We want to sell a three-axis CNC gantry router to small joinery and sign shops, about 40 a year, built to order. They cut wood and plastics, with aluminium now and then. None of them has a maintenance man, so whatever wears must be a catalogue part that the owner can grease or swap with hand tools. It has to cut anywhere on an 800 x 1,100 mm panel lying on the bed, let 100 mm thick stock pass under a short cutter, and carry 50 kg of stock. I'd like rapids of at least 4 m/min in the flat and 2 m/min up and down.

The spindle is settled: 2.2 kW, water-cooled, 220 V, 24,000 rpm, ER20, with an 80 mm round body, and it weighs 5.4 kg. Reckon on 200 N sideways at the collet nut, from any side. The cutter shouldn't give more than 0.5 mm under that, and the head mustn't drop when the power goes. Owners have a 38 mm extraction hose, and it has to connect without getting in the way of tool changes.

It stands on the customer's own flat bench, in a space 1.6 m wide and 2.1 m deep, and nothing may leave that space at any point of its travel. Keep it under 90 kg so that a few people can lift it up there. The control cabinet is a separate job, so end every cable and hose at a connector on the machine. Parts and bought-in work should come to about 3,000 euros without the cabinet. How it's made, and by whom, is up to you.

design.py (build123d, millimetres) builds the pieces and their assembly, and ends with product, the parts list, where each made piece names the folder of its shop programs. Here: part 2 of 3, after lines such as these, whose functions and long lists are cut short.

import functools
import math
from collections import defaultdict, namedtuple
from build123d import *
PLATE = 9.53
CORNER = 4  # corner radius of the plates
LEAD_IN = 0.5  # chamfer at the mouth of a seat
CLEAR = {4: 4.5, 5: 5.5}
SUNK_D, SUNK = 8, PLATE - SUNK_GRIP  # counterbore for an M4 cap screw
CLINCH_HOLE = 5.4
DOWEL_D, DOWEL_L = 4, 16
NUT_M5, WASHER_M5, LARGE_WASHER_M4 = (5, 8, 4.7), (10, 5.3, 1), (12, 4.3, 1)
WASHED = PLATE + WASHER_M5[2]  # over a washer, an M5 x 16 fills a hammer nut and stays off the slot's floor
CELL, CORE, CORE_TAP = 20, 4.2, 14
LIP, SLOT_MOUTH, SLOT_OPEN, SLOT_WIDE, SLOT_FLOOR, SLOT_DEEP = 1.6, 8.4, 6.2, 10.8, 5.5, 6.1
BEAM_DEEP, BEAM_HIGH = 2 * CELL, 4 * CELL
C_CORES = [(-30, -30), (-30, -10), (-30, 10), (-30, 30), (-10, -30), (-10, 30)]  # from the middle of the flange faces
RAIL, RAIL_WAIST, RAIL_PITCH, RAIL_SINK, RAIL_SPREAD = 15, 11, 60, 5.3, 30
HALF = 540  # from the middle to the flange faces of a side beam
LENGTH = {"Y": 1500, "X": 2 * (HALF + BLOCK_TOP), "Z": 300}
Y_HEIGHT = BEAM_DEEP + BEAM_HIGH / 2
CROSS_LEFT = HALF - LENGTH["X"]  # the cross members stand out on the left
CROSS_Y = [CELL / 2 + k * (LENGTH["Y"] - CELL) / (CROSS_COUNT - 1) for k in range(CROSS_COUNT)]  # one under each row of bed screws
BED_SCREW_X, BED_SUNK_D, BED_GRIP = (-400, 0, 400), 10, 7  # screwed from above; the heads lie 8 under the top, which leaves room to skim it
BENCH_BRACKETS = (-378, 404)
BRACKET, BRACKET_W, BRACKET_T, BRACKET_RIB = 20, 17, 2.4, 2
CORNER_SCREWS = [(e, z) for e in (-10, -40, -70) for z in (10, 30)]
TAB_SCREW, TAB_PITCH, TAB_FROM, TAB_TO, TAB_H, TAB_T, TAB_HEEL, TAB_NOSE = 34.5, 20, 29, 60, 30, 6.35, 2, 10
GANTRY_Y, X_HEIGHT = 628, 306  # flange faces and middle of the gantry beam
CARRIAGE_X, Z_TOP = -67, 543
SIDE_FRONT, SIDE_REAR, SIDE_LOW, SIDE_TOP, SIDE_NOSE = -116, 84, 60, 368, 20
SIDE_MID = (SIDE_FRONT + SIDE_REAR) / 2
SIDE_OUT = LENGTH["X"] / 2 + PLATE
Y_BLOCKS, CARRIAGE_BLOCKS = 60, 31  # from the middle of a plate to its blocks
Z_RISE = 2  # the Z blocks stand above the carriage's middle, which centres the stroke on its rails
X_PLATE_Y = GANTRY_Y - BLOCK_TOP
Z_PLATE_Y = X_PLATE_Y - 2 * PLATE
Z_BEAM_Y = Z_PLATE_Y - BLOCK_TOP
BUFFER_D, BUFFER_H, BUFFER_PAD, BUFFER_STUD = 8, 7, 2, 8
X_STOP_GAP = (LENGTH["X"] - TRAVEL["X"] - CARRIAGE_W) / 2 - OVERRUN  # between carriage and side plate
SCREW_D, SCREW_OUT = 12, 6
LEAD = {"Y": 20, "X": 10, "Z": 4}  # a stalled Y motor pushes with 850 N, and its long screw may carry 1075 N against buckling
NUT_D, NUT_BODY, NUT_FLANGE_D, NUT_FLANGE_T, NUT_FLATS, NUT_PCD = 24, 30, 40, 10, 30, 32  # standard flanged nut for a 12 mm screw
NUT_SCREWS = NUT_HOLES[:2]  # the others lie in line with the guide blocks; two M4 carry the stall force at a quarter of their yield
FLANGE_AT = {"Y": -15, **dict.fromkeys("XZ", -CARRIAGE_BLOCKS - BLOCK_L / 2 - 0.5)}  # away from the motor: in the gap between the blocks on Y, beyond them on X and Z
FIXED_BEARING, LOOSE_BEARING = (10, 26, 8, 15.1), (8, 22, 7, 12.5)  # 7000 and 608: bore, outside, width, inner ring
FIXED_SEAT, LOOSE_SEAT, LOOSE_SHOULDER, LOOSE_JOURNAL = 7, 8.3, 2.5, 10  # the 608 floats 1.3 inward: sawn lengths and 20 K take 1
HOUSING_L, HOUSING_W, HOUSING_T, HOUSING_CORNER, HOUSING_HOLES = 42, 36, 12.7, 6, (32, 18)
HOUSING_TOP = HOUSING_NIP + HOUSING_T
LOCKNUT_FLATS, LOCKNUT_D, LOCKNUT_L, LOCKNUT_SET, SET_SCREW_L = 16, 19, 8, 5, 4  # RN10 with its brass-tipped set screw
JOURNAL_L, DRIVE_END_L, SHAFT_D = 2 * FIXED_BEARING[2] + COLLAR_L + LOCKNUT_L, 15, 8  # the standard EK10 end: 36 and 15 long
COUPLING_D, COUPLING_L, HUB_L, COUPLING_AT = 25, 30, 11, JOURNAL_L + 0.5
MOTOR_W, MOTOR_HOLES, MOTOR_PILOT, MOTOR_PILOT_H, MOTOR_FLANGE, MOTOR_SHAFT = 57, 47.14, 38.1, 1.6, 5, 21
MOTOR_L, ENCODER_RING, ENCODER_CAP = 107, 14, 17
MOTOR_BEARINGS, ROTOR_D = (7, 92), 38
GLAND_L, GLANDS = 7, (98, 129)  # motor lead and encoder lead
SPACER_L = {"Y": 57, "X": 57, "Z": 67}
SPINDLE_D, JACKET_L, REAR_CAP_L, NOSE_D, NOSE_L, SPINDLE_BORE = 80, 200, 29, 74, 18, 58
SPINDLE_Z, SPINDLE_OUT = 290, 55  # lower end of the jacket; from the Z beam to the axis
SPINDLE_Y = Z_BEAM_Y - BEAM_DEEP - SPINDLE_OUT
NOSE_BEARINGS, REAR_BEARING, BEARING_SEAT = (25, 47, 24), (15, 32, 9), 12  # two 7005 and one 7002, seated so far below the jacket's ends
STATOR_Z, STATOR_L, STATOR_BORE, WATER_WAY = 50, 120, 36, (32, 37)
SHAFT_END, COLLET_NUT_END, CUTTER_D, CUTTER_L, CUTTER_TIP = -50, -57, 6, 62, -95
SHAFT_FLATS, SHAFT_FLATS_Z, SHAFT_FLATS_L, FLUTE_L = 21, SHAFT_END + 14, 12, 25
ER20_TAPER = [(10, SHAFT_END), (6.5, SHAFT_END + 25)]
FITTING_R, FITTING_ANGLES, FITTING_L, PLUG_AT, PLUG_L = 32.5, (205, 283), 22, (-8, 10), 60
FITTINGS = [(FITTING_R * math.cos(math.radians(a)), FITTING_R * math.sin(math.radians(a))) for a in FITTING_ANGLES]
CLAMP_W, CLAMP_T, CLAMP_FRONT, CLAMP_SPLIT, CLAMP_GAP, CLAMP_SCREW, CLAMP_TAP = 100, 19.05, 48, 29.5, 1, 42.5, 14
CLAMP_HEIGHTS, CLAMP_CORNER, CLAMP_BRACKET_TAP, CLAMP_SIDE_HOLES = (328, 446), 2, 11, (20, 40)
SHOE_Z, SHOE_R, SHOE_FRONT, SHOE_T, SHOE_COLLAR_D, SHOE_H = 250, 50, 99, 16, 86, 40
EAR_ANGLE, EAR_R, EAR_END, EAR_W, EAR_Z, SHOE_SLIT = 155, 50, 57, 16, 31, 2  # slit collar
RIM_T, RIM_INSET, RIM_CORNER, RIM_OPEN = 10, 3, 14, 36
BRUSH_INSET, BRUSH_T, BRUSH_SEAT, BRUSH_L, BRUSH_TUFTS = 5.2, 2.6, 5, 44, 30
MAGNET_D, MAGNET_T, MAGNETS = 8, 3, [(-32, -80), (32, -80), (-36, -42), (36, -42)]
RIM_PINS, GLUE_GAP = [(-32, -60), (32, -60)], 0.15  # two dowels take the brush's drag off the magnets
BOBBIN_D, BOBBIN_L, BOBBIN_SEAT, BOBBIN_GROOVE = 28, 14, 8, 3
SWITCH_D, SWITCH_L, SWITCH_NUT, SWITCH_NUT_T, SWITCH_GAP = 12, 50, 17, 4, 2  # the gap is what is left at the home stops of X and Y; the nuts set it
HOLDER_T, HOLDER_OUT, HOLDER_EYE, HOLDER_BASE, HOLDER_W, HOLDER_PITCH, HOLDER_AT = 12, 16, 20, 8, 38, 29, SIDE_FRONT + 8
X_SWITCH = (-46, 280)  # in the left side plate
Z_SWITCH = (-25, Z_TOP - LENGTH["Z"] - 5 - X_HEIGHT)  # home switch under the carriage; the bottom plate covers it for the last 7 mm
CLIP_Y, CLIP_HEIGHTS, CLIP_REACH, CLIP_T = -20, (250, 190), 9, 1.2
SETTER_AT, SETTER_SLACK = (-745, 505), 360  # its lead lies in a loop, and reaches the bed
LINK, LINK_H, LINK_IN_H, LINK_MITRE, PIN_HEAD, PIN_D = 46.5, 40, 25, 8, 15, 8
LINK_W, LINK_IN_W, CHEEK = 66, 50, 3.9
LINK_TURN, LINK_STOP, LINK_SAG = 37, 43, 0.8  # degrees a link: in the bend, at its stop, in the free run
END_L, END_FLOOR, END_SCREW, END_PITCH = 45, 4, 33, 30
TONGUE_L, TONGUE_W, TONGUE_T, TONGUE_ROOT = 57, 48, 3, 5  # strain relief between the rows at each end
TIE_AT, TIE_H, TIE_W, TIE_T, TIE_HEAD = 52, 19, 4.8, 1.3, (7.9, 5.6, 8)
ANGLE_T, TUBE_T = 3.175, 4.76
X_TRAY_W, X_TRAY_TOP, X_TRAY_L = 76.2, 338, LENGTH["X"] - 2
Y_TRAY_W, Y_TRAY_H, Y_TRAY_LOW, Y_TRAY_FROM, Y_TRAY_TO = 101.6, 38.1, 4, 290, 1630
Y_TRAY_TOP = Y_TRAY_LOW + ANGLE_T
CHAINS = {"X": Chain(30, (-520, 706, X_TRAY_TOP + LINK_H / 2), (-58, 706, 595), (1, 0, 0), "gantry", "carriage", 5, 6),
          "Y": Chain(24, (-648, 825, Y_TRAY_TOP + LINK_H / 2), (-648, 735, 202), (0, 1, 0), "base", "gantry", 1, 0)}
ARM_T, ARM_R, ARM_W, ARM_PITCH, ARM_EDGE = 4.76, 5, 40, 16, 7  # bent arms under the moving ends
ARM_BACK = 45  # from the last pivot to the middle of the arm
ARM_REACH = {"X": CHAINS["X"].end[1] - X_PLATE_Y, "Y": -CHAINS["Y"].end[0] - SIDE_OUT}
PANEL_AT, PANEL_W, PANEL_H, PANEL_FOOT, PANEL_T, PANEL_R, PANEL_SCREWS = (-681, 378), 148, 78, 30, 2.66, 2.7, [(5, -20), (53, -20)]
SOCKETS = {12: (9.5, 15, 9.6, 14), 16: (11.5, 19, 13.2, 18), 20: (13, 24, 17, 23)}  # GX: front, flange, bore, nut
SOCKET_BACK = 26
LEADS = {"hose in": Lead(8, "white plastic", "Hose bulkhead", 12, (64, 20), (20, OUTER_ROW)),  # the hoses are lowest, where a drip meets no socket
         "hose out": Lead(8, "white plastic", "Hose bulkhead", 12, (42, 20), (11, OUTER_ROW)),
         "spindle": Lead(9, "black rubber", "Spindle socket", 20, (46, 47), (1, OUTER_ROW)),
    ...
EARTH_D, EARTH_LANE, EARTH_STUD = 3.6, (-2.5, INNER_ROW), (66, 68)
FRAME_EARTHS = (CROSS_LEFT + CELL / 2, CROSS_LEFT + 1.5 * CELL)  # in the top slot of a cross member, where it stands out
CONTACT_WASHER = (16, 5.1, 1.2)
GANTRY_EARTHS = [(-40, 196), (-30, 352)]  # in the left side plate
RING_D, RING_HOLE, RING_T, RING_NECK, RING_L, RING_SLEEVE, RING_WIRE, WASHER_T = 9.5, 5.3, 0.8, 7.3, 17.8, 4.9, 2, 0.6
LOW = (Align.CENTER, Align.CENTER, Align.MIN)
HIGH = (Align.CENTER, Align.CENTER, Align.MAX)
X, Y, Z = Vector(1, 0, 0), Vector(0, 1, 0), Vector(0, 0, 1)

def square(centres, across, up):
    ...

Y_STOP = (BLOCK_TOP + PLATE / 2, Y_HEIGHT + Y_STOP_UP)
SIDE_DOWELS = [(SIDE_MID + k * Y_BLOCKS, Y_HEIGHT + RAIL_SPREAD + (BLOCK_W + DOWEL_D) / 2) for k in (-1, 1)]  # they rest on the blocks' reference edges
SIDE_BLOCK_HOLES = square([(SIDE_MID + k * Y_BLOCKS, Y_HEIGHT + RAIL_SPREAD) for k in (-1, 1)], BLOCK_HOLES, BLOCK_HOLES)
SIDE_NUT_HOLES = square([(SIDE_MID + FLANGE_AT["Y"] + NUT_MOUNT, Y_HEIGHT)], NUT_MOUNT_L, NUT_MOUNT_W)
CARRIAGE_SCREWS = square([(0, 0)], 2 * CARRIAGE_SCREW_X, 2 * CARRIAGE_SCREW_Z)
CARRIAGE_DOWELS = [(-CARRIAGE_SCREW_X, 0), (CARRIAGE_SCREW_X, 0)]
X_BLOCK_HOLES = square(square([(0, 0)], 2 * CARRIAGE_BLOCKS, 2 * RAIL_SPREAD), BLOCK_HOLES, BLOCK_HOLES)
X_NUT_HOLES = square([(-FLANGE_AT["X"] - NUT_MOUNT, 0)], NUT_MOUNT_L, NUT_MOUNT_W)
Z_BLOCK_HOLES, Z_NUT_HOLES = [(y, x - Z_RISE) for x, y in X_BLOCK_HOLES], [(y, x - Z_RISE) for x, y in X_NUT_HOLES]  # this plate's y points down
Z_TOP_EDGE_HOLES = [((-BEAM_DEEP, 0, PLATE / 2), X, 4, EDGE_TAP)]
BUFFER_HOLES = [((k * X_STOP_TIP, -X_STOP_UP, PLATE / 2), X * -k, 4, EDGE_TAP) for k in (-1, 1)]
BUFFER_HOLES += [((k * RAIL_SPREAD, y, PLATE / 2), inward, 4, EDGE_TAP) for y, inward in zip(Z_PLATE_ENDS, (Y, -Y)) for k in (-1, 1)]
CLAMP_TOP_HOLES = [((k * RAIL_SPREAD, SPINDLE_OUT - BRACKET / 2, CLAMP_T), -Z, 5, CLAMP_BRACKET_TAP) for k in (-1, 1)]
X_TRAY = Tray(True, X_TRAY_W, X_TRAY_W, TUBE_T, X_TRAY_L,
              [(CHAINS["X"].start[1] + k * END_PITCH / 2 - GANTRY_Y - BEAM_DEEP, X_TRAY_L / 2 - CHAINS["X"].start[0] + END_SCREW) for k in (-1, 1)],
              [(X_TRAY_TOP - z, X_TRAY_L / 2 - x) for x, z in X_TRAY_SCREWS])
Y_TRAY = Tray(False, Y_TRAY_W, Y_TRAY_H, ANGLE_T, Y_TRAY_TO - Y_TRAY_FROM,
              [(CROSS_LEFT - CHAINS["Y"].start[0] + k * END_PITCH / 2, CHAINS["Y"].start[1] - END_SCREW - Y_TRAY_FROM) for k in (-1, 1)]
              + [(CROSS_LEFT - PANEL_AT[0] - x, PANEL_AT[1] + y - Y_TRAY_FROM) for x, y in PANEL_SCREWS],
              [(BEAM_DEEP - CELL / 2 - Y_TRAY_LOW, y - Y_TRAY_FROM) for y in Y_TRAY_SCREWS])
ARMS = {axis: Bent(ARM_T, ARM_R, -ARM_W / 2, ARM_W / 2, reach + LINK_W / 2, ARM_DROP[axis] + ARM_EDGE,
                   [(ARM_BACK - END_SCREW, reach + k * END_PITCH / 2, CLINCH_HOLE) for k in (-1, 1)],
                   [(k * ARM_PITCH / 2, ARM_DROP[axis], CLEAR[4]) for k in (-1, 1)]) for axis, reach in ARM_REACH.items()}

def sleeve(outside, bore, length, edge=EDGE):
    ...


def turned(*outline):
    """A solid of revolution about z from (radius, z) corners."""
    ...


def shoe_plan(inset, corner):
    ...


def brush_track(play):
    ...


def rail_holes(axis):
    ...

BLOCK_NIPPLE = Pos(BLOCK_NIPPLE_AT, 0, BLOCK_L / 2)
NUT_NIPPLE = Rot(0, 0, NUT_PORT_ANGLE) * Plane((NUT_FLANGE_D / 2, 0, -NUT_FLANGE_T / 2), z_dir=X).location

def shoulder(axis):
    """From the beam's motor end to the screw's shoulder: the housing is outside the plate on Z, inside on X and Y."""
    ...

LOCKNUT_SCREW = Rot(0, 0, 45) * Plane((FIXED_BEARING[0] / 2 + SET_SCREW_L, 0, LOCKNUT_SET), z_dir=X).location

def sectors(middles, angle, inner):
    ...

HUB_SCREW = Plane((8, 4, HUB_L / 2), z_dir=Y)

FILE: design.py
def make_coupling_spider():
    with BuildPart() as spider:
        with BuildSketch():
            add(sectors((45, 135, 225, 315), 45, 5))
            Circle(6)
            Circle(SHAFT_D / 2 + 0.5, mode=Mode.SUBTRACT)
        extrude(amount=COUPLING_L - 2 * HUB_L)
    return spider.part


# ================================================================ Bought: motors and spindle
def motor_section():
    with BuildSketch() as section:
        Rectangle(MOTOR_W, MOTOR_W)
        with GridLocations(MOTOR_W, MOTOR_W, 2, 2):
            RectangleRounded(20, 20, 5, mode=Mode.SUBTRACT)  # room for the screw heads
    return section.sketch


def gland(height):
    return Plane((MOTOR_W / 2, 0, height), z_dir=X)


def make_motor_stator():
    with BuildPart() as case:
        with BuildSketch():
            RectangleRounded(MOTOR_W, MOTOR_W, 4)
            with GridLocations(MOTOR_HOLES, MOTOR_HOLES, 2, 2):
                Circle(2.6, mode=Mode.SUBTRACT)
        extrude(amount=MOTOR_FLANGE)
        extrude(motor_section(), MOTOR_L)
        Cylinder(MOTOR_PILOT / 2, MOTOR_PILOT_H, align=HIGH)
        with Locations(gland(GLANDS[0])):
            Cylinder(5, GLAND_L, align=LOW)
        Cylinder(SHAFT_D / 2 + 0.5, 3 * MOTOR_L, mode=Mode.SUBTRACT)
        with Locations(*[(0, 0, z) for z in MOTOR_BEARINGS]):
            Cylinder(LOOSE_BEARING[1] / 2, LOOSE_BEARING[2], align=LOW, mode=Mode.SUBTRACT)
        with Locations((0, 0, MOTOR_BEARINGS[1])):
            Cylinder(ROTOR_D / 2 + 0.3, MOTOR_BEARINGS[1] - MOTOR_BEARINGS[0] - LOOSE_BEARING[2], align=HIGH, mode=Mode.SUBTRACT)
    return case.part


def make_motor_rotor():
    """Shaft with its flat, the magnet rotor between two shoulders, and the code disc."""
    r, front, rear, disc = SHAFT_D / 2, MOTOR_BEARINGS[0] + LOOSE_BEARING[2], MOTOR_BEARINGS[1], MOTOR_L + ENCODER_RING - 5
    with BuildPart() as rotor:
        add(turned((0, -MOTOR_SHAFT), (r - LEAD_IN, -MOTOR_SHAFT), (r, LEAD_IN - MOTOR_SHAFT), (r, front), (6, front), (6, front + 4), (ROTOR_D / 2, front + 4), (ROTOR_D / 2, rear - 4),
                   (6, rear - 4), (6, rear), (r, rear), (r, disc), (15, disc), (15, disc + 1), (0, disc + 1)))
        with Locations((0.5 - r, 0, -MOTOR_SHAFT)):
            Box(1, SHAFT_D, 15, align=(Align.MAX, Align.CENTER, Align.MIN), mode=Mode.SUBTRACT)
    return rotor.part


def make_encoder_ring():
    with BuildPart() as ring:
        with BuildSketch():
            RectangleRounded(MOTOR_W, MOTOR_W, 6)
            add(motor_section(), mode=Mode.INTERSECT)
            Circle(18, mode=Mode.SUBTRACT)
        extrude(amount=ENCODER_RING)
    return ring.part


def make_encoder_board():
    with BuildPart() as board:
        Cylinder(21, 1.6, align=LOW)
        with Locations((-11, 0)):
            Box(8, 10, 3, align=HIGH)  # read head
        with Locations((13, 0, 1.6)):
            Box(6, 14, 6, align=LOW)  # lead's header
    return board.part


def make_encoder_cap():
    with BuildPart() as cap:
        extrude(motor_section(), ENCODER_CAP)
        chamfer(cap.edges().group_by(Axis.Z)[-1], 1.5)
        with Locations(gland(GLANDS[1] - MOTOR_L - ENCODER_RING)):
            Cylinder(4.5, GLAND_L, align=LOW)
        Cylinder(23, ENCODER_CAP - 2, align=LOW, mode=Mode.SUBTRACT)
    return cap.part


def make_spindle_jacket():
    """Stainless body; the water runs in the annulus, which the rear cap closes."""
    r, (inner, outer) = SPINDLE_D / 2, WATER_WAY
    return turned((SPINDLE_BORE / 2, 0), (r - LEAD_IN, 0), (r, LEAD_IN), (r, JACKET_L), (outer, JACKET_L), (outer, STATOR_Z), (inner, STATOR_Z), (inner, JACKET_L), (SPINDLE_BORE / 2, JACKET_L))


def make_spindle_nose():
    """Front housing for two 7005 bearings, with the dust cover."""
    r, seat, bore, lip, cover, cover_z, spigot = NOSE_D / 2, NOSE_BEARINGS[1] / 2, NOSE_BEARINGS[0] / 2 + 0.5, 20, 28, -NOSE_L - 5, 30
    return turned((bore, cover_z), (cover - 1, cover_z), (cover, -NOSE_L), (r - 1, -NOSE_L), (r, 1 - NOSE_L), (r, 0), (SPINDLE_BORE / 2, 0), (SPINDLE_BORE / 2, spigot),
                  (lip, spigot), (lip, BEARING_SEAT), (seat, BEARING_SEAT), (seat, -BEARING_SEAT), (bore, -BEARING_SEAT))


def make_spindle_cap():
    """Rear cap with the seat of the 7002 bearing and two water ports."""
    r, seat, floor, roof = SPINDLE_D / 2, REAR_BEARING[1] / 2, REAR_BEARING[2] - BEARING_SEAT, 10
    with BuildPart() as cap:
        add(turned((0, roof), (seat - 3, roof), (seat - 3, floor), (seat, floor), (seat, -BEARING_SEAT), (SPINDLE_BORE / 2, -BEARING_SEAT), (SPINDLE_BORE / 2, 0),
                   (r - 1, 0), (r - 0.5, 0.5), (r - 0.5, REAR_CAP_L - 1), (r - 1.5, REAR_CAP_L), (0, REAR_CAP_L)))
        with Locations(*FITTINGS):
            Cylinder(2.5, REAR_CAP_L, align=LOW, mode=Mode.SUBTRACT)
    return cap.part


def make_spindle_stator():
    return sleeve(SPINDLE_BORE, STATOR_BORE, STATOR_L)


def make_spindle_shaft():
    """ER20 taper of 8 degrees, M25 x 1.5 nose, cage rotor and rear journal."""
    front, rear, rotor = NOSE_BEARINGS[0] / 2, REAR_BEARING[0] / 2, STATOR_BORE / 2 - 0.4
    low, high, step, floor = STATOR_Z + 10, STATOR_Z + STATOR_L - 10, 2.5, SHAFT_END + 32
    with BuildPart() as shaft:
        add(turned((front, SHAFT_END), (front, BEARING_SEAT), (front + step, BEARING_SEAT), (front + step, low), (rotor, low), (rotor, high), (rear + step, high),
                   (rear + step, JACKET_L - BEARING_SEAT), (rear, JACKET_L - BEARING_SEAT), (rear, JACKET_L), (0, JACKET_L), (0, floor), (ER20_TAPER[1][0], floor), *ER20_TAPER[::-1]))
        with Locations((0, 0, SHAFT_FLATS_Z)), PolarLocations(SHAFT_FLATS / 2, 2, 90):  # for the second spanner
            Box(front, 2 * front, SHAFT_FLATS_L, align=(Align.MIN, Align.CENTER, Align.MIN), mode=Mode.SUBTRACT)
    return shaft.part


def make_collet():
    with BuildPart() as collet:
        add(turned((CUTTER_D / 2 - 0.015, COLLET_NUT_END), (8, COLLET_NUT_END), (10, COLLET_NUT_END + 3.5), *ER20_TAPER, (CUTTER_D / 2 - 0.015, ER20_TAPER[1][1])))
        with Locations((0, 0, COLLET_NUT_END)):
            for angle in (0, 60, 120):
                Box(22, 0.5, 27, rotation=(0, 0, angle), align=LOW, mode=Mode.SUBTRACT)
    return collet.part


def make_collet_nut():
    end = COLLET_NUT_END
    with BuildPart() as nut:
        add(turned((8, end), (15, end), (17, end + 2), (17, end + 19), (12.5, end + 19), (12.5, end + 3.5), (10, end + 3.5)))
        with BuildSketch(Plane.XY.offset(end)):
            Circle(20)
            RegularPolygon(15, 6, major_radius=False, mode=Mode.SUBTRACT)
        extrude(amount=10, mode=Mode.SUBTRACT)
    return nut.part


def make_cutter():
    """Two straight flutes that cut clockwise, seen from above, with rake ahead of each edge and relief behind it."""
    tooth = [(1.2, 0.3), (CUTTER_D / 2, 0), (2.5, 1.3), (-0.4, 2.3)]
    with BuildPart() as cutter:
        Cylinder(CUTTER_D / 2, CUTTER_L, align=LOW)
        with BuildSketch():
            Circle(CUTTER_D)
            Polygon(*[(k * x, k * y) for k in (1.01, -1.01) for x, y in tooth], align=None, mode=Mode.SUBTRACT)
        extrude(amount=FLUTE_L, mode=Mode.SUBTRACT)
    return cutter.part


def make_hose_fitting():
    with BuildPart() as fitting:
        Cylinder(4.5, FITTING_L, align=LOW)
        with BuildSketch(Plane.XY, Plane.XY.offset(FITTING_L - 12), Plane.XY.offset(FITTING_L - 7)):
            RegularPolygon(6, 6, major_radius=False)
        extrude(amount=5)
        Cylinder(2.5, FITTING_L, align=LOW, mode=Mode.SUBTRACT)
    return fitting.part


def make_spindle_plug():
    return turned((0, 0), (14, 0), (14, 3), (10, 3), (10, 8), (12, 8), (12, 20), (10.5, 20), (10.5, 38), (7, 44), (7, PLUG_L), (0, PLUG_L))


def make_brush():
    track = brush_track(0)
    path = shoe_plan(BRUSH_INSET + BRUSH_T / 2, RIM_CORNER + RIM_INSET - BRUSH_INSET - BRUSH_T / 2).wire()
    with BuildPart() as brush:
        extrude(track, BRUSH_SEAT)
        with BuildSketch():
            add(track)
            with Locations(*[Plane(path @ (k / BRUSH_TUFTS), x_dir=path % (k / BRUSH_TUFTS), z_dir=Z).location for k in range(BRUSH_TUFTS)]):
                Rectangle(0.8, 2 * BRUSH_T, mode=Mode.SUBTRACT)  # the bristles stand as tufts
        extrude(amount=-BRUSH_L)
    return brush.part


# ================================================================ Bought: cable chain
# A link runs from its own pivot at x = 0 to the next at x = LINK; the chain bends toward +y.
def cheeks(sketch, inner, thick):
    with BuildPart() as pair:
        for level in (inner, -inner - thick):
            extrude(Plane.XY.offset(level) * sketch, thick)
    return pair.part


def cheek_plan(outline, eye=None, clear=()):
    with BuildSketch() as plan:
        Polygon(*outline, align=None)
        for x in clear:
            with Locations((x, 0)):
                Circle(LINK_H / 2 + 0.3, mode=Mode.SUBTRACT)
        if eye is not None:
            with Locations((eye, 0)):
                Circle(LINK_H / 2)
                Circle(PIN_D / 2, mode=Mode.SUBTRACT)
    return plan.sketch


def make_chain_link():
    h, inner, outer = LINK_H / 2, LINK_IN_W / 2, LINK_W / 2
    outline = [(0, -h), (LINK, -h), (LINK, 0), (LINK - LINK_MITRE, h), (LINK_MITRE, h), (0, 0)]
    with BuildPart() as link:
        add(cheeks(cheek_plan(outline, clear=(0, LINK)), inner - 0.2, outer - inner + 0.2))
        add(cheeks(cheek_plan(outline, 0, [LINK]), outer - CHEEK, CHEEK))
        add(cheeks(cheek_plan(outline, LINK, [0]), inner, CHEEK))
        for side, length in ((-1, LINK - 2), (1, LINK - 2 * LINK_MITRE - 1)):  # cross bars
            with Locations((LINK / 2, side * (LINK_H + LINK_IN_H) / 4)):
                Box(length, (LINK_H - LINK_IN_H) / 2, LINK_IN_W - 0.4)
    return link.part


def make_chain_pin():
    return turned((0, 0.6), (0, -2 * CHEEK), (PIN_D / 2 - 0.1, -2 * CHEEK), (PIN_D / 2 - 0.1, -CHEEK), (PIN_D / 2, -CHEEK), (PIN_D / 2, 0), (PIN_HEAD / 2, 0), (PIN_HEAD / 2 - 0.6, 0.6))


def make_chain_end(moving):
    """Swivelling end bracket with its floor toward -y, its screws and tie tongue toward -x; the moving one has the outer cheeks."""
    h = LINK_H / 2
    inner = LINK_W / 2 - CHEEK if moving else LINK_IN_W / 2
    with BuildPart() as end:
        add(cheeks(cheek_plan([(-END_L, -h), (-h, -h), (0, 0), (-h, h / 2), (-END_L, h / 2)], 0), inner, CHEEK))
        with Locations((-END_L, -h)):
            Box(END_L - h - 2, END_FLOOR, 2 * inner, align=(Align.MIN, Align.MIN, Align.CENTER))
        with Locations(*[Plane((-END_SCREW, -h, k * END_PITCH / 2), z_dir=Y) for k in (-1, 1)]):
            Cylinder(CLEAR[4] / 2, END_FLOOR, align=LOW, mode=Mode.SUBTRACT)
        with Locations((-END_L, (-1 if moving else 1) * (TONGUE_T - 0.5) / 2)):
            Box(TONGUE_ROOT, TONGUE_T, 2 * inner, align=(Align.MIN, Align.CENTER, Align.CENTER))
            Box(TONGUE_L - END_L, TONGUE_T, TONGUE_W, align=(Align.MAX, Align.CENTER, Align.CENTER))
    return end.part


def make_cable_tie():
    with BuildPart() as tie:
        with BuildSketch(Plane.YZ):
            RectangleRounded(TIE_H + 2 * TIE_T, TONGUE_W + 2 * TIE_T, CORNER + TIE_T)
            RectangleRounded(TIE_H, TONGUE_W, CORNER, mode=Mode.SUBTRACT)
        extrude(amount=TIE_W / 2, both=True)
        with Locations((0, TIE_H / 2)):
            Box(*TIE_HEAD, align=(Align.CENTER, Align.MIN, Align.CENTER))
    return tie.part


# ================================================================ Bought: electrics and fasteners
def make_switch():
    """The sensing face is at z = 0."""
    r = SWITCH_D / 2
    return turned((0, 0), (r - 0.8, 0), (r - 0.8, 1.5), (r, 1.5), (r, SWITCH_L - 8), (r - 1, SWITCH_L - 8), (r - 2, SWITCH_L), (0, SWITCH_L))


def make_tool_setter():
    return turned((0, 0), (27, 0), (27, 8), (18, 10), (18, 44), (12, 48), (7, 48), (7, 55), (10, 55), (10, 60), (0, 60))


def make_socket(size, pins):
    """Round panel socket, with a shrunk boot over its solder cups."""
    front, flange, bore, _ = SOCKETS[size]
    with BuildPart() as socket:
        add(turned((0, 1), (0, -SOCKET_BACK), (size / 2 - 2.5, -SOCKET_BACK), (size / 2, -12), (size / 2, -2.5), (flange / 2, -2.5), (flange / 2, 0), (size / 2, 0), (size / 2, front), (bore / 2, front), (bore / 2, 1)))
        with PolarLocations(0.29 * bore, pins):
            Cylinder(size / 20, front - 2, align=LOW)
        with Locations((0, bore / 2)):
            Box(1.6, 1.6, front, align=LOW)  # key
    return socket.part


def make_hose_bulkhead():
    return turned((2.5, 20), (2.5, -SOCKET_BACK), (6.5, -SOCKET_BACK), (6.5, -4), (8, -4), (8, 0), (6, 0), (6, 20))


def make_earth_terminal():
    with BuildPart() as terminal:
        with BuildSketch():
            Circle(RING_D / 2)
            Rectangle(RING_NECK, 3.4, align=(Align.MIN, Align.CENTER))
            Circle(RING_HOLE / 2, mode=Mode.SUBTRACT)
        extrude(amount=RING_T)
        with Locations(Plane((RING_NECK, 0, RING_WIRE), z_dir=X)):
            Cylinder(RING_SLEEVE / 2, RING_L - RING_NECK, align=LOW)
    return terminal.part


def make_toothed_washer():
    """Its teeth bite through anodising and powder coat."""
    with BuildPart() as washer:
        with BuildSketch():
            Circle(5)
            Circle(RING_HOLE / 2, mode=Mode.SUBTRACT)
            with PolarLocations(5, 8):
                Rectangle(2.4, 1.4, mode=Mode.SUBTRACT)
        extrude(amount=WASHER_T)
    return washer.part


def make_cable_clip():
    with BuildPart() as clip:
        with BuildSketch(Plane.XZ):
            with Locations((-5, 0)):
                Rectangle(CLIP_REACH + 5, CLIP_T, align=Align.MIN)
            with Locations((CLIP_REACH, CLIP_T + 2)):
                Circle(CLIP_T + 2)
                Circle(2.1, mode=Mode.SUBTRACT)
        extrude(amount=5, both=True)
        Cylinder(CLEAR[4] / 2, CLIP_T, align=LOW, mode=Mode.SUBTRACT)
    return clip.part


def make_corner_bracket():
    with BuildPart() as bracket:
        with BuildSketch(Plane.XZ):
            Polygon((0, 0), (BRACKET, 0), (BRACKET, BRACKET_T), (BRACKET_T, BRACKET), (0, BRACKET), align=None)
        extrude(amount=BRACKET_W / 2, both=True)
        with Locations((BRACKET_T, 0, BRACKET_T)):
            Box(BRACKET, BRACKET_W - 2 * BRACKET_RIB, BRACKET, align=(Align.MIN, Align.CENTER, Align.MIN), mode=Mode.SUBTRACT)
        with Locations(Plane((BRACKET / 2, 0, 0), z_dir=Z), Plane((0, 0, BRACKET / 2), z_dir=X)):
            Cylinder(CLEAR[5] / 2, BRACKET_T, align=LOW, mode=Mode.SUBTRACT)
    return bracket.part


def make_hammer_nut(d):
    """Its shoulders lie on z = 0, under the lips; the slot runs along x."""
    with BuildPart() as nut:
        with BuildSketch(Plane.YZ):
            Polygon((-5, 0), (-5, -2.1), (-4, -3.1), (4, -3.1), (5, -2.1), (5, 0), (2.9, 0), (2.9, 1.3), (-2.9, 1.3), (-2.9, 0), align=None)
        extrude(amount=2.9, both=True)
        Cylinder(d / 2, 10, mode=Mode.SUBTRACT)
    return nut.part


def make_hex_nut(d, flats, thick):
    with BuildPart() as nut:
        with BuildSketch():
            RegularPolygon(flats / 2, 6, major_radius=False)
        extrude(amount=thick)
        add(sleeve(1.16 * flats, d, thick, min(0.07 * flats, thick / 4)), mode=Mode.INTERSECT)
    return nut.part


def make_nylon_insert_nut():
    with BuildPart() as nut:
        add(make_hex_nut(4, 7, 3.2))
        add(turned((2, 3.2), (3.3, 3.2), (2.8, 5), (2, 5)))
    return nut.part


def make_washer(size):
    return sleeve(*size, 0)


def make_dowel():
    return sleeve(DOWEL_D, 0, DOWEL_L, 0.4)


def make_magnet():
    return sleeve(MAGNET_D, 0, MAGNET_T, 0.2)


def make_clinch_nut():
    return turned((2, -0.9), (CLINCH_HOLE / 2, -0.9), (CLINCH_HOLE / 2, 0), (3.95, 0), (3.95, 2), (2, 2))


def socket_screw(d, length, head, key):
    with BuildPart() as screw:
        add(head)
        top = screw.vertices().sort_by(Axis.Z)[-1].Z
        Cylinder(d / 2, length, align=HIGH)
        chamfer(screw.edges().sort_by(Axis.Z)[0], 0.12 * d)
        with BuildSketch(Plane.XY.offset(top)):
            RegularPolygon(key / 2, 6, major_radius=False)
        extrude(amount=-0.55 * top, mode=Mode.SUBTRACT)
    return screw.part


def make_cap_screw(d, length):
    r, key = {3: (2.75, 2.5), 4: (3.5, 3), 5: (4.25, 4)}[d]  # ISO 4762
    return socket_screw(d, length, turned((0, 0), (r, 0), (r, 0.9 * d), (0.9 * r, d), (0, d)), key)


def domed_head(r, rim, crown, high):
    with BuildPart() as head:
        with BuildSketch(Plane.XZ):
            with BuildLine():
                Polyline((crown, high), (0, high), (0, 0), (r, 0), (r, rim))
                RadiusArc((r, rim), (crown, high), -1.2 * r)
            make_face()
        revolve(axis=Axis.Z)
    return head.part


def make_button_screw(d, length):
    return socket_screw(d, length, domed_head(0.95 * d, 0.08 * d, 0.38 * d, 0.55 * d), {4: 2.5, 5: 3}[d])  # ISO 7380


# ================================================================ Places, bodies and order of assembly
places, bodies, joins, joints, couples, loops = defaultdict(list), defaultdict(list, base=[]), [], [], [], []
Beam = namedtuple("Beam", "name body frame nuts steps")
Drive = namedtuple("Drive", "name axis frame fixed moving nut_at spin")  # frame: z along the beam to the motor, x out of the channel


def at(origin, up=Z, ahead=None):
    return Plane(origin, x_dir=ahead, z_dir=up).location


def spot(place, *point):
    return (place * Pos(*point)).position


def way(place, direction=Z):
    return spot(place, direction) - place.position


def plain(vector):
    return [round(v, 3) + 0 for v in vector]


DRIVES = {"left": Drive("left y", "Y", at((-HALF, LENGTH["Y"], Y_HEIGHT), Y, -X), "base", "gantry", GANTRY_Y + SIDE_MID - LENGTH["Y"], -90),
          "right": Drive("right y", "Y", at((HALF, LENGTH["Y"], Y_HEIGHT), Y, X), "base", "gantry", GANTRY_Y + SIDE_MID - LENGTH["Y"], 90),
          "X": Drive("x", "X", at((-LENGTH["X"] / 2, GANTRY_Y, X_HEIGHT), -X, -Y), "gantry", "carriage", -LENGTH["X"] / 2 - CARRIAGE_X, -90),
          "Z": Drive("z", "Z", at((CARRIAGE_X, Z_BEAM_Y, Z_TOP), Z, Y), "z slide", "carriage", X_HEIGHT + Z_RISE - Z_TOP, 0)}
SPINDLE = Pos(CARRIAGE_X, SPINDLE_Y, SPINDLE_Z)


def copy(piece, body, place):
    places[piece].append(place)
    bodies[body].append(f"{piece}-{len(places[piece])}")
    return bodies[body][-1]


def copies(piece, part):
    return [place * part for place in places[piece]]


def put(steps, names, source, travel=60):
    steps.append({"put": names, "from": plain(source), "travel": travel})
    return names


def fit(steps, piece, body, place, source=None, travel=60):
    """One copy, brought along its own axis unless a source is given."""
    return put(steps, [copy(piece, body, place)], way(place) if source is None else source, travel)[0]


def drive_in(steps, piece, body, seats, travel=32):
    """Screws or nuts that all go in the same way."""
    return put(steps, [copy(piece, body, seat) for seat in seats], way(seats[0]), travel)


def bring(steps, name, group, source, travel=150):
    steps.append({"group": name, "steps": group})
    put(steps, ["@" + name], source, travel)


def start_beam(piece, body, frame, length):
    """A beam on the bench; its hammer nuts are slid in before anything closes its ends."""
    steps = []
    name = fit(steps, piece, body, frame)
    return Beam(name, body, frame, put(steps, [], way(frame), length + 20), steps)


def slot_screws(steps, piece, beam, seats, grip, nut="Hammer nut M5", travel=20):
    """Screws through a piece of thickness grip into hammer nuts in the beam."""
    beam.nuts.extend(copy(nut, beam.body, at(spot(seat, 0, 0, -grip - LIP), way(seat), way(beam.frame))) for seat in seats)
    drive_in(steps, piece, beam.body, seats, travel)


def on_washers(steps, seats):
    drive_in(steps, "Washer M5", "base", seats, 10)
    return [seat * Pos(0, 0, WASHER_M5[2]) for seat in seats]


def corner_bracket(steps, body, corner, first, second, first_into, second_into):
    """A bracket between two faces that look along first and second; each leg goes onto a beam, or takes the screw named."""
    place = at(corner, first, second)
    fit(steps, "Corner bracket", body, place, (first + second).normalized(), 25)
    for seat, into in ((place * Pos(BRACKET / 2, 0, BRACKET_T), first_into), (place * at((BRACKET_T, 0, BRACKET / 2), X), second_into)):
        if isinstance(into, Beam):
            slot_screws(steps, "Button screw M5x8", into, [seat], BRACKET_T)
        elif into:
            drive_in(steps, into, body, [seat], 18)


def guided_beam(drive, rails, spread):
    """A beam with its rails and guide blocks."""
    axis, frame = drive.axis, drive.frame
    beam = start_beam(f"{axis} beam", drive.fixed, frame, LENGTH[axis])
    for side in rails:
        seat = frame * Pos(0, side * RAIL_SPREAD)
        fit(beam.steps, f"{axis} rail", drive.fixed, seat, way(frame, X))
        used = rail_holes(axis)[::1 if axis == "Z" else 2]
        slot_screws(beam.steps, "Cap screw M4x14", beam, [seat * at((RAIL - RAIL_SINK, 0, s), X) for s in used], RAIL - RAIL_SINK, "Hammer nut M4")
        for k in (-1, 1):
            block = seat * at((0, 0, drive.nut_at + k * spread), Z * k, X)
            parts = [("Guide block", block), ("Block wipers", block), ("Block nipple", block * BLOCK_NIPPLE)]
            put(beam.steps, [copy(piece, drive.moving, place) for piece, place in parts], way(frame), LENGTH[axis] + 20)
    return beam


def buffer(steps, body, seat):
    put(steps, [copy("Buffer", body, seat), copy("Buffer pad", body, seat * Pos(0, 0, BUFFER_H - BUFFER_PAD))], way(seat), 20)


def bearing(steps, size, drive, place, source):
    put(steps, [copy(f"Bearing {size} outer", drive.fixed, place), copy(f"Bearing {size} inner", f"{drive.name} screw", place)], source, 30)


def screw_set(beam, drive, plate, plate_place):
    """Motor plate, fixed bearings, ball screw and nut housing: built aside and brought into the channel."""
    axis, line, turning = drive.axis, drive.frame * Pos(SCREW_OUT, 0), f"{drive.name} screw"
    along, root, nut_place = way(line), line * Pos(0, 0, shoulder(axis)), line * Pos(0, 0, drive.nut_at + FLANGE_AT[axis])
    shaft, steps = [], []
    screw, nut = put(shaft, [copy(f"{axis} ball screw", turning, root), copy(f"{axis} ball nut", drive.moving, nut_place)], along)
    fit(shaft, "Nut housing", drive.moving, nut_place, along, LENGTH[axis] + 60)
    drive_in(shaft, "Button screw M4x16", drive.moving, [nut_place * at((x, y, -NUT_FLANGE_T), -Z) for x, y in NUT_SCREWS], 20)
    fit(shaft, "Ball nut nipple", drive.moving, nut_place * NUT_NIPPLE, travel=20)

    fit(steps, plate, drive.fixed, plate_place)
    face = line * (Pos(0, 0, PLATE) if axis == "Z" else Rot(180, 0, 0))
    for k in (0, 1) if axis == "Z" else (1, 0):
        bearing(steps, 7000, drive, root * Pos(0, 0, k * FIXED_BEARING[2]), way(face))
    fit(steps, "Bearing housing", drive.fixed, face * at((0, 0, HOUSING_TOP), -Z, X), way(face))
    drive_in(steps, "Button screw M4x20", drive.fixed, [face * Pos(x, y, HOUSING_TOP) for x, y in square([(0, 0)], *HOUSING_HOLES)])
    bring(steps, f"{drive.name} ball screw", shaft, -along, 80)
    fit(steps, "Bearing collar", turning, root * Pos(0, 0, 2 * FIXED_BEARING[2]))
    locknut = root * Pos(0, 0, JOURNAL_L - LOCKNUT_L)
    put(steps, [copy("Locknut", turning, locknut), copy("Locknut screw", turning, locknut * LOCKNUT_SCREW)], along)
    bring(beam.steps, f"{drive.name} screw set", steps, way(line, X))
    drive_in(beam.steps, "Button screw M5x20", drive.fixed, [drive.frame * Pos(e, v, PLATE) for e, v in C_CORES])

    joints.append({"name": turning, "type": "hinge", "on": drive.fixed, "moves": turning, "at": plain(root.position), "axis": plain(along)})
    couples.append({"follows": turning, "drive": axis.lower(), "ratio": (-360 if axis == "Y" else 360) / LEAD[axis], "between": [screw, nut], "unit": True})


def far_end(steps, drive, plate, plate_place):
    """End plate; on the long axes the floating bearing centres it on the screw before it is screwed down."""
    end = drive.frame * at((0, 0, -LENGTH[drive.axis]), -Z, X)
    fit(steps, plate, drive.fixed, plate_place, way(end))
    if drive.axis != "Z":
        bearing(steps, 608, drive, end * Pos(SCREW_OUT, 0, LOOSE_SHOULDER), way(end))
        fit(steps, "Circlip", f"{drive.name} screw", end * Pos(SCREW_OUT, 0, LOOSE_SHOULDER + LOOSE_BEARING[2]), travel=15)
    drive_in(steps, "Button screw M5x20", drive.fixed, [end * Pos(e, v, PLATE) for e, v in C_CORES])


def motor_place(drive):
    return drive.frame * Pos(SCREW_OUT, 0, PLATE + SPACER_L[drive.axis]) * Rot(0, 0, drive.spin)


def motor_part(piece, on_z):
    return f"Z {piece.lower()}" if on_z else piece


def motor(steps, drive):
    """Coupling, four spacers and the closed-loop stepper."""
    turning, flange, long = f"{drive.name} screw", motor_place(drive), drive.axis == "Z"
    near = drive.frame * Pos(SCREW_OUT, 0, shoulder(drive.axis) + COUPLING_AT)
    hubs = [near, near * at((0, 0, COUPLING_L), -Z, Y)]
    coupling = put(steps, [*[copy("Coupling hub", turning, hub) for hub in hubs], copy("Coupling spider", turning, near * Pos(0, 0, HUB_L)),
                           *[copy("Coupling screw", turning, hub * HUB_SCREW.location) for hub in hubs]], way(near))
    corners = square([(0, 0)], MOTOR_HOLES, MOTOR_HOLES)
    drive_in(steps, "Z motor spacer" if long else "Motor spacer", drive.fixed, [flange * Pos(x, y, -SPACER_L[drive.axis]) for x, y in corners], 70)
    rotor, back = copy(motor_part("Motor rotor", long), turning, flange), MOTOR_L + ENCODER_RING
    still = [("Motor stator", 0), *[("Motor bearing", z) for z in MOTOR_BEARINGS], ("Encoder ring", MOTOR_L), ("Encoder board", back), ("Encoder cap", back)]
    put(steps, [*[copy(motor_part(piece, long), drive.fixed, flange * Pos(0, 0, z)) for piece, z in still], rotor], way(flange))
    drive_in(steps, "Cap screw M5x80" if long else "Cap screw M5x70", drive.fixed, [flange * Pos(x, y, MOTOR_FLANGE) for x, y in corners], 220)
    joins.extend([[coupling[0], bodies[turning][0], "clamp"], [coupling[1], rotor, "clamp"]])


switch_tails, earth_tails = {}, {}


def earth_point(steps, name, body, seat, screw, beam=None):
    """A ring terminal on a toothed washer, under a screw of its own; the wire leaves along the seat's x.
    On a beam both stand on a contact washer."""
    if beam:
        fit(steps, "Contact washer", body, seat, travel=8)
        seat = seat * Pos(0, 0, CONTACT_WASHER[2])
    fit(steps, "Toothed washer", body, seat, travel=8)
    fit(steps, "Earth terminal", body, seat * Pos(0, 0, WASHER_T), travel=8)
    head = seat * Pos(0, 0, WASHER_T + RING_T)
    if beam:
        slot_screws(steps, screw, beam, [head], CONTACT_WASHER[2] + WASHER_T + RING_T)
    else:
        drive_in(steps, screw, body, [head], 18)
    earth_tails[name] = (body, spot(seat, RING_L, 0, WASHER_T + RING_WIRE), way(seat, X))


def switch(steps, name, body, tip, to_wall, wall):
    """An inductive switch between two nuts, the wall to_wall behind its face; or flush in a tapped wall, locked by one."""
    fit(steps, "Inductive switch", body, tip, travel=to_wall + wall + 2)
    if to_wall:
        fit(steps, "Switch nut", body, tip * at((0, 0, to_wall), -Z), travel=to_wall + 2)
    fit(steps, "Switch nut", body, tip * Pos(0, 0, to_wall + wall), travel=SWITCH_L - to_wall - wall + 2)
    switch_tails[name] = (body, spot(tip, 0, 0, SWITCH_L), -way(tip))

def build_base(order):
    members = [start_beam("Cross member", "base", at((HALF, y, 0), X, -Z), LENGTH["X"]) for y in CROSS_Y]
    ends = members[0], members[-1]
    bring(order, "front cross member", ends[0].steps, Z)
    sides = {}
    for side, name in ((-1, "left"), (1, "right")):
        drive, hand = DRIVES[name], name.capitalize()
        beam = sides[side] = guided_beam(drive, [-side], Y_BLOCKS)
        screw_set(beam, drive, f"{hand} rear plate", at((side * HALF, LENGTH["Y"] + PLATE, 0), -Y, X))
        far_end(beam.steps, drive, f"{hand} front plate", at((side * HALF, 0, 0), -Y, X))
        motor(beam.steps, drive)
        buffer(beam.steps, "base", at((side * (HALF + Y_STOP[0]), LENGTH["Y"], Y_STOP[1]), -Y))
        fit(beam.steps, "Switch tab", "base", at((side * HALF, 0, Y_HEIGHT), Y, X * side), X * side)
        drive_in(beam.steps, "Button screw M5x16", "base", on_washers(beam.steps, [at((side * (HALF + TAB_SCREW), -PLATE, Y_HEIGHT + k * TAB_PITCH / 2), -Y) for k in (-1, 1)]))
        bring(order, f"{name} side", beam.steps, Z)
        slot_screws(order, "Button screw M5x16", ends[0], on_washers(order, [at((side * (HALF + e), -PLATE, z), -Y) for e, z in CORNER_SCREWS]), WASHED)
    bring(order, "rear cross member", ends[1].steps, -X, LENGTH["X"] + 60)
    slot_screws(order, "Button screw M5x16", ends[1], on_washers(order, [at((side * (HALF + e), LENGTH["Y"] + PLATE, z), Y) for side in sides for e, z in CORNER_SCREWS]), WASHED)
    for member, y in zip(members[1:-1], CROSS_Y[1:-1]):
        bring(order, f"cross member at {y:g}", member.steps, -X, LENGTH["X"] + 60)
        for side, beam in sides.items():
            corner_bracket(order, "base", (side * (HALF - 1.5 * CELL), y + CELL / 2, BEAM_DEEP), -Z, Y, beam, member)
    fit(order, "Bed", "base", Pos(0, LENGTH["Y"] / 2, BEAM_DEEP), Z, 120)
    for member, y in zip(members, CROSS_Y):
        slot_screws(order, "Bed screw", member, [Pos(x, y, BEAM_DEEP + BED_GRIP) for x in BED_SCREW_X], BED_GRIP)
    for name, x, ahead in zip(("frame in", "frame out"), FRAME_EARTHS, (-Y, Y)):
        earth_point(order, name, "base", at((x, CROSS_Y[2], BEAM_DEEP), Z, ahead), "Button screw M5x8", members[2])
    for beam, y, out in zip(ends, (0, LENGTH["Y"]), (-1, 1)):
        for x in BENCH_BRACKETS:  # their lower legs take the owner's bench screws
            corner_bracket(order, "base", (x, y, 0), Y * out, Z, beam, None)


def carriage_screws(steps, place, block_holes, nut_holes):
    drive_in(steps, "Cap screw M4x8", "carriage", [place * Pos(x, y, PLATE - SUNK) for x, y in block_holes])
    drive_in(steps, "Cap screw M4x10", "carriage", [place * Pos(x, y, PLATE - SUNK) for x, y in nut_holes])


def with_clinch_nuts(steps, piece, body, place, seats, source, open_end=None):
    """The nuts of a tube come in through its open end."""
    group = []
    name = fit(group, piece, body, place)
    nuts = drive_in(group, "Clinch nut", body, [place * seat for seat in seats], 10)
    if open_end is not None:
        group[-1] = {"put": nuts, "path": [plain(way(place * seats[0]) * 10), plain(open_end * 40)]}
    joins.extend([nut, name, "press"] for nut in nuts)
    bring(steps, piece.lower(), group, source)


def build_gantry(order):
    drive, left = DRIVES["X"], at((-SIDE_OUT, GANTRY_Y, 0), X, Y)
    beam = guided_beam(drive, (-1, 1), CARRIAGE_BLOCKS)
    steps = beam.steps
    screw_set(beam, drive, "Left side plate", left)
    plate = at((CARRIAGE_X, X_PLATE_Y, X_HEIGHT), -Y, X)
    name = fit(steps, "X carriage plate", "carriage", plate)
    carriage_screws(steps, plate, X_BLOCK_HOLES, X_NUT_HOLES)
    far_end(steps, drive, "Right side plate", at((LENGTH["X"] / 2, GANTRY_Y, 0), X, Y))
    for side, hand in ((-1, "Left"), (1, "Right")):
        seats = [at((side * (LENGTH["X"] + DOWEL_L) / 2, GANTRY_Y + y, z), X * -side) for y, z in SIDE_DOWELS]
        joins.extend([dowel, f"{hand} side plate-1", "press"] for dowel in drive_in(steps, "Dowel", "gantry", seats))
        corner_bracket(steps, "gantry", (side * LENGTH["X"] / 2, GANTRY_Y + CELL / 2, X_HEIGHT + BEAM_HIGH / 2), Z, X * -side, beam, "Button screw M5x12")
    reach = X_STOP_GAP - SWITCH_GAP  # it trips at the end of the range, and the buffer keeps the carriage off its face
    switch(steps, "X switch", "gantry", left * at((*X_SWITCH, PLATE + reach), -Z), reach, PLATE)
    motor(steps, drive)
    joins.extend([dowel, name, "press"] for dowel in drive_in(steps, "Dowel", "carriage", [plate * Pos(x, y, PLATE - DOWEL_L / 2) for x, y in CARRIAGE_DOWELS]))
    switch(steps, "Z switch", "carriage", plate * at((*Z_SWITCH, PLATE), -Z), 0, PLATE)
    tray = at((X_TRAY_L / 2, GANTRY_Y + BEAM_DEEP, X_TRAY_TOP), -X, Y)
    with_clinch_nuts(steps, "X chain tray", "gantry", tray, [at((x, TUBE_T, z), Y) for x, z in X_TRAY.floor], Y, -X)
    slot_screws(steps, "Button screw M5x10", beam, [tray * at((TUBE_T, y, z), X) for y, z in X_TRAY.wall], TUBE_T, travel=X_TRAY_W + 20)
    for name, hole in zip(("gantry in", "gantry out"), GANTRY_EARTHS):
        earth_point(steps, name, "gantry", left * at((*hole, 0), -Z, X), "Button screw M5x8")
    bring(order, "gantry", steps, Z)
    for side, name in ((-1, "left"), (1, "right")):
        for piece, holes in (("Button screw M4x14", SIDE_BLOCK_HOLES), ("Button screw M4x16", SIDE_NUT_HOLES)):
            drive_in(order, piece, "gantry", [at((side * SIDE_OUT, GANTRY_Y + y, z), X * side) for y, z in holes])
        holder, group = at((side * SIDE_OUT, GANTRY_Y + HOLDER_AT, Y_HEIGHT), Y, X * side), []
        fit(group, "Switch holder", "gantry", holder)
        ahead = HOLDER_AT - SIDE_FRONT - SWITCH_GAP
        switch(group, f"{name} switch", "gantry", holder * Pos(HOLDER_OUT, 0, -ahead), ahead, HOLDER_T)
        bring(order, f"{name} switch", group, X * side)
        drive_in(order, "Cap screw M4x16", "gantry", [holder * at((HOLDER_BASE, k * HOLDER_PITCH / 2, HOLDER_T / 2), X) for k in (-1, 1)])
    clips = [at((SIDE_OUT, GANTRY_Y + CLIP_Y, z), X, Y) for z in CLIP_HEIGHTS]
    drive_in(order, "Cable clip", "gantry", clips)
    drive_in(order, "Button screw M4x8", "gantry", [clip * Pos(0, 0, CLIP_T) for clip in clips])


def build_z_slide(order):
    drive, plate = DRIVES["Z"], at((CARRIAGE_X, Z_PLATE_Y, X_HEIGHT), Y, X)
    beam = guided_beam(drive, (-1, 1), CARRIAGE_BLOCKS)
    screw_set(beam, drive, "Z top plate", drive.frame)
    far_end(beam.steps, drive, "Z bottom plate", drive.frame * at((0, 0, -LENGTH["Z"]), -Z, X))
    motor(beam.steps, drive)
    group = []
    fit(group, "Z carriage plate", "carriage", plate)
    for start, inward, *_ in BUFFER_HOLES:
        buffer(group, "carriage", plate * at(start, -inward))
    bring(beam.steps, "z carriage plate", group, Y)
    carriage_screws(beam.steps, plate, Z_BLOCK_HOLES, Z_NUT_HOLES)
    bring(order, "z unit", beam.steps, -Y)
    drive_in(order, "Button screw M5x18", "carriage", [plate * at((x, y, 0), -Z) for x, y in CARRIAGE_SCREWS])
    bobbin = drive.frame * at(Z_TOP_EDGE_HOLES[0][0], -X)
    fit(order, "Lead bobbin", "z slide", bobbin)
    drive_in(order, "Button screw M4x16", "z slide", [bobbin * Pos(0, 0, BOBBIN_SEAT)])
    clamps = [Pos(CARRIAGE_X, SPINDLE_Y, z) for z in CLAMP_HEIGHTS]
    for clamp, screw in zip(clamps, ("Button screw M5x12", None)):  # the upper clamp floats until the spindle has lined it up
        joins.append([fit(order, "Spindle clamp", "z slide", clamp, -Y), "Spindle jacket-1", "clamp"])
        for side in (-1, 1):
            corner_bracket(order, "z slide", spot(clamp, side * RAIL_SPREAD, SPINDLE_OUT, CLAMP_T), -Y, Z, beam, screw)
    earth_point(order, "z slide", "z slide", clamps[1] * at((-CLAMP_W / 2, CLAMP_SIDE_HOLES[1], CLAMP_T / 2), -X, Z), "Button screw M5x8")
    top = JACKET_L + REAR_CAP_L
    still = [("Spindle jacket", 0, 0, 0), ("Spindle nose", 0, 0, 0), ("Spindle cap", 0, 0, JACKET_L), ("Spindle stator", 0, 0, STATOR_Z), ("Spindle bearing pair", 0, 0, -BEARING_SEAT),
             ("Spindle rear bearing", 0, 0, JACKET_L - BEARING_SEAT), ("Spindle plug", *PLUG_AT, top), *[("Hose fitting", x, y, top) for x, y in FITTINGS]]
    put(order, [*[copy(piece, "z slide", SPINDLE * Pos(*point)) for piece, *point in still], *[copy(piece, "spindle", SPINDLE) for piece in ("Spindle shaft", "Collet", "Collet nut")]], Z, 540)
    drive_in(order, "Button screw M5x12", "z slide", [clamps[1] * Pos(start) * Pos(0, 0, BRACKET_T) for start, *_ in CLAMP_TOP_HOLES], 18)
    for clamp in clamps:
        joins.append([fit(order, "Clamp cap", "z slide", clamp, -Y), "Spindle jacket-1", "clamp"])
        drive_in(order, "Button screw M5x30", "z slide", [clamp * at((k * CLAMP_SCREW, -CLAMP_FRONT, CLAMP_T / 2), -Y) for k in (-1, 1)], 40)
    joins.append(["Collet-1", fit(order, "Cutter", "spindle", SPINDLE * Pos(0, 0, CUTTER_TIP), -Z, 40), "clamp"])


def build_dust_shoe(order):
    place, upper, lower = Pos(CARRIAGE_X, SPINDLE_Y, SHOE_Z), [], []
    shoe = fit(upper, "Dust shoe", "z slide", place)
    above = drive_in(upper, "Magnet", "z slide", [place * at((x, y, MAGNET_T), -Z) for x, y in MAGNETS])
    ear = place * Rot(0, 0, EAR_ANGLE)
    for side, piece in ((1, "Cap screw M4x25"), (-1, "Nut M4")):  # on large washers 400 N press the ears with 4 MPa, which warm PETG bears for good
        seat = ear * at((EAR_R, side * EAR_W / 2, EAR_Z), Y * side)
        fit(upper, "Large washer M4", "z slide", seat, travel=12)
        fit(upper, piece, "z slide", seat * Pos(0, 0, LARGE_WASHER_M4[2]), travel=30)
    bring(order, "dust shoe", upper, -Z, 110)
    rim = fit(lower, "Brush rim", "z slide", place * Pos(0, 0, -RIM_T))
    below = drive_in(lower, "Magnet", "z slide", [place * Pos(x, y, -MAGNET_T) for x, y in MAGNETS])
    joins.extend([pin, rim, "glue"] for pin in drive_in(lower, "Dowel", "z slide", [place * Pos(x, y, -DOWEL_L / 2) for x, y in RIM_PINS]))
    joins.append([fit(lower, "Brush", "z slide", place * Pos(0, 0, -RIM_T), -Z), rim, "glue"])
    bring(order, "brush", lower, -Z, 70)
    for a, b in zip(above, below):
        joins.extend([[a, shoe, "glue"], [b, rim, "glue"], [a, b, "magnet"]])
    joins.append([shoe, "Spindle nose-1", "clamp"])


def chain_turns(chain, moved=(0, 0, 0)):
    """The angle at each pivot: a straight run, the bend, and a sagging run that reaches the moving end."""
    span = Vector(chain.end) + Vector(moved) - Vector(chain.start)
    goal = complex(span.dot(Vector(chain.ahead)), span.Z)

    def turns(begin, end):
        share = lambda k, edge: min(max(k + 0.5 - edge, 0), 1)
        return [LINK_TURN * (share(k, begin) - share(k, end)) + LINK_SAG * (share(k, begin - chain.lift) - share(k, begin) + share(k, end)) for k in range(chain.links)]

    def miss(begin, end):
        heading, tip = 0, 0
        for turn in turns(begin, end):
            heading += math.radians(turn)
            tip += LINK * complex(math.cos(heading), math.sin(heading))
        return tip - goal

    begin = (chain.links + goal.real / LINK - 180 / LINK_TURN) / 2
    end, nudge = begin + 165 / LINK_TURN, 1e-5
    for _ in range(30):
        now = miss(begin, end)
        a, b = (miss(begin + nudge, end) - now) / nudge, (miss(begin, end + nudge) - now) / nudge
        area = (a.conjugate() * b).imag
        begin, end = begin - (now.conjugate() * b).imag / area, end - (a.conjugate() * now).imag / area
    return turns(begin, end)


def pivot_frame(chain, point):
    return at(point, Vector(chain.ahead).cross(Z), chain.ahead)


@functools.cache
def chain_links(axis):
    chain, links = CHAINS[axis], []
    place = pivot_frame(chain, chain.start)
    for k, turn in enumerate(chain_turns(chain)):
        links.append((chain.carrier if k < chain.resting else f"{axis.lower()} link {k + 1}", place * Rot(0, 0, turn), turn))
        place = links[-1][1] * Pos(LINK, 0)
    return links


def build_chain(order, axis, source):
    chain, arm = CHAINS[axis], ARMS[axis]
    first, last = pivot_frame(chain, chain.start), pivot_frame(chain, chain.end)
    seat = last * at((-ARM_BACK, -LINK_H / 2, ARM_REACH[axis]), -Y, X)
    with_clinch_nuts(order, f"{axis} chain arm", chain.mover, seat, [Pos(x, -out, ARM_T) for x, out, _ in arm.level_holes], source)
    drive_in(order, "Cap screw M4x10", chain.mover, [seat * at((x, -ARM_T, up), -Y) for x, up, _ in arm.upright_holes])
    steps, before, pivots = [], chain.carrier, []
    fixed = fit(steps, f"{axis} chain fixed end", before, first)
    for body, place, turn in chain_links(axis):
        fit(steps, f"{axis} chain link", body, place, way(place * Rot(0, 0, -turn / 2), X))
        pivots.append((body, place))
        if body != before:  # the resting links hinge too, but never leave the tray, and are listed with it
            joints.append({"name": body, "type": "hinge", "on": before, "moves": body, "at": plain(place.position), "axis": plain(way(first)), "range": [math.floor(-turn), math.floor(LINK_STOP - turn)], "limp": True})
        before = body
    moving = fit(steps, f"{axis} chain moving end", chain.mover, last, way(last, -X))
    for side in (-1, 1):
        put(steps, [copy(f"{axis} chain pin", body, place * at((0, 0, side * LINK_W / 2), Z * side)) for body, place in (*pivots, (chain.mover, last))], way(first) * side, 12)
    bring(order, f"{axis} chain", steps, source)
    loops.append({"between": [before, chain.mover], "at": list(chain.end), "axis": plain(way(first))})
    for body, end, bracket, screw in ((chain.carrier, first, fixed, "Button screw M4x12" if axis == "X" else "Button screw M4x10"), (chain.mover, last, moving, "Button screw M4x12")):
        drive_in(order, screw, body, [end * at((-END_SCREW, END_FLOOR - LINK_H / 2, k * END_PITCH / 2), Y) for k in (-1, 1)], 60)
        tie = copy("Bundle tie", body, end * Pos(-TIE_AT, 0))  # drawn round the lines and the tongue, once they are laid in
        order.append({"put": [tie], "in_place": "tied"})
        joins.append([tie, bracket, "tie"])


PANEL_PLACE = Pos(*PANEL_AT, Y_TRAY_TOP)


def build_cable_ways(order):
    tray, steps = at((CROSS_LEFT, Y_TRAY_FROM, Y_TRAY_LOW), Y, -X), []
    with_clinch_nuts(order, "Y chain tray", "base", tray, [at((x, 0, z), -Y) for x, z in Y_TRAY.floor], -X)
    drive_in(order, "Button screw M5x14", "base", [tray * at((ANGLE_T, y, z), X) for y, z in Y_TRAY.wall])
    fit(steps, "Connector panel", "base", PANEL_PLACE)
    for lead in LEADS.values():
        seat = PANEL_PLACE * at((lead.panel[0], 0, lead.panel[1]), -Y, X)
        fit(steps, lead.socket, "base", seat, Y)
        fit(steps, f"Panel nut M{lead.size}", "base", seat * Pos(0, 0, PANEL_T))
    stud = PANEL_PLACE * at((EARTH_STUD[0], 0, EARTH_STUD[1]), Y, -Z)
    earth_point(steps, "panel", "base", stud, "Button screw M5x16")
    for k in (0, 1):  # the cabinet's earth lead goes between the two nuts
        fit(steps, "Nut M5", "base", stud * at((0, 0, -PANEL_T - k * NUT_M5[2]), -Z), travel=15)
    bring(order, "connector panel", steps, Z)
    drive_in(order, "Button screw M4x8", "base", [PANEL_PLACE * Pos(x, y, PANEL_T) for x, y in PANEL_SCREWS], 10)
    fit(order, "Tool setter", "base", Pos(*SETTER_AT))
    build_chain(order, "Y", -X)
    build_chain(order, "X", Y)


# ================================================================ Cables and hoses
def through_chain(axis, across, inward):
    chain = CHAINS[axis]
    first, last = pivot_frame(chain, chain.start), pivot_frame(chain, chain.end)
    return [(chain.carrier, spot(first, -TONGUE_L, inward, across), way(first, X)),
            *[(body, spot(place, LINK / 2, inward, across), way(place, X)) for body, place, _ in chain_links(axis)],
            (chain.mover, spot(last, -TONGUE_L, -inward, across), way(last, -X))]


def motor_gland(name):
    which, kind = name.split()
    flange = motor_place(DRIVES[which])
    return DRIVES[which].fixed, spot(flange, MOTOR_W / 2 + GLAND_L, 0, GLANDS[kind == "encoder"]), way(flange, -X)
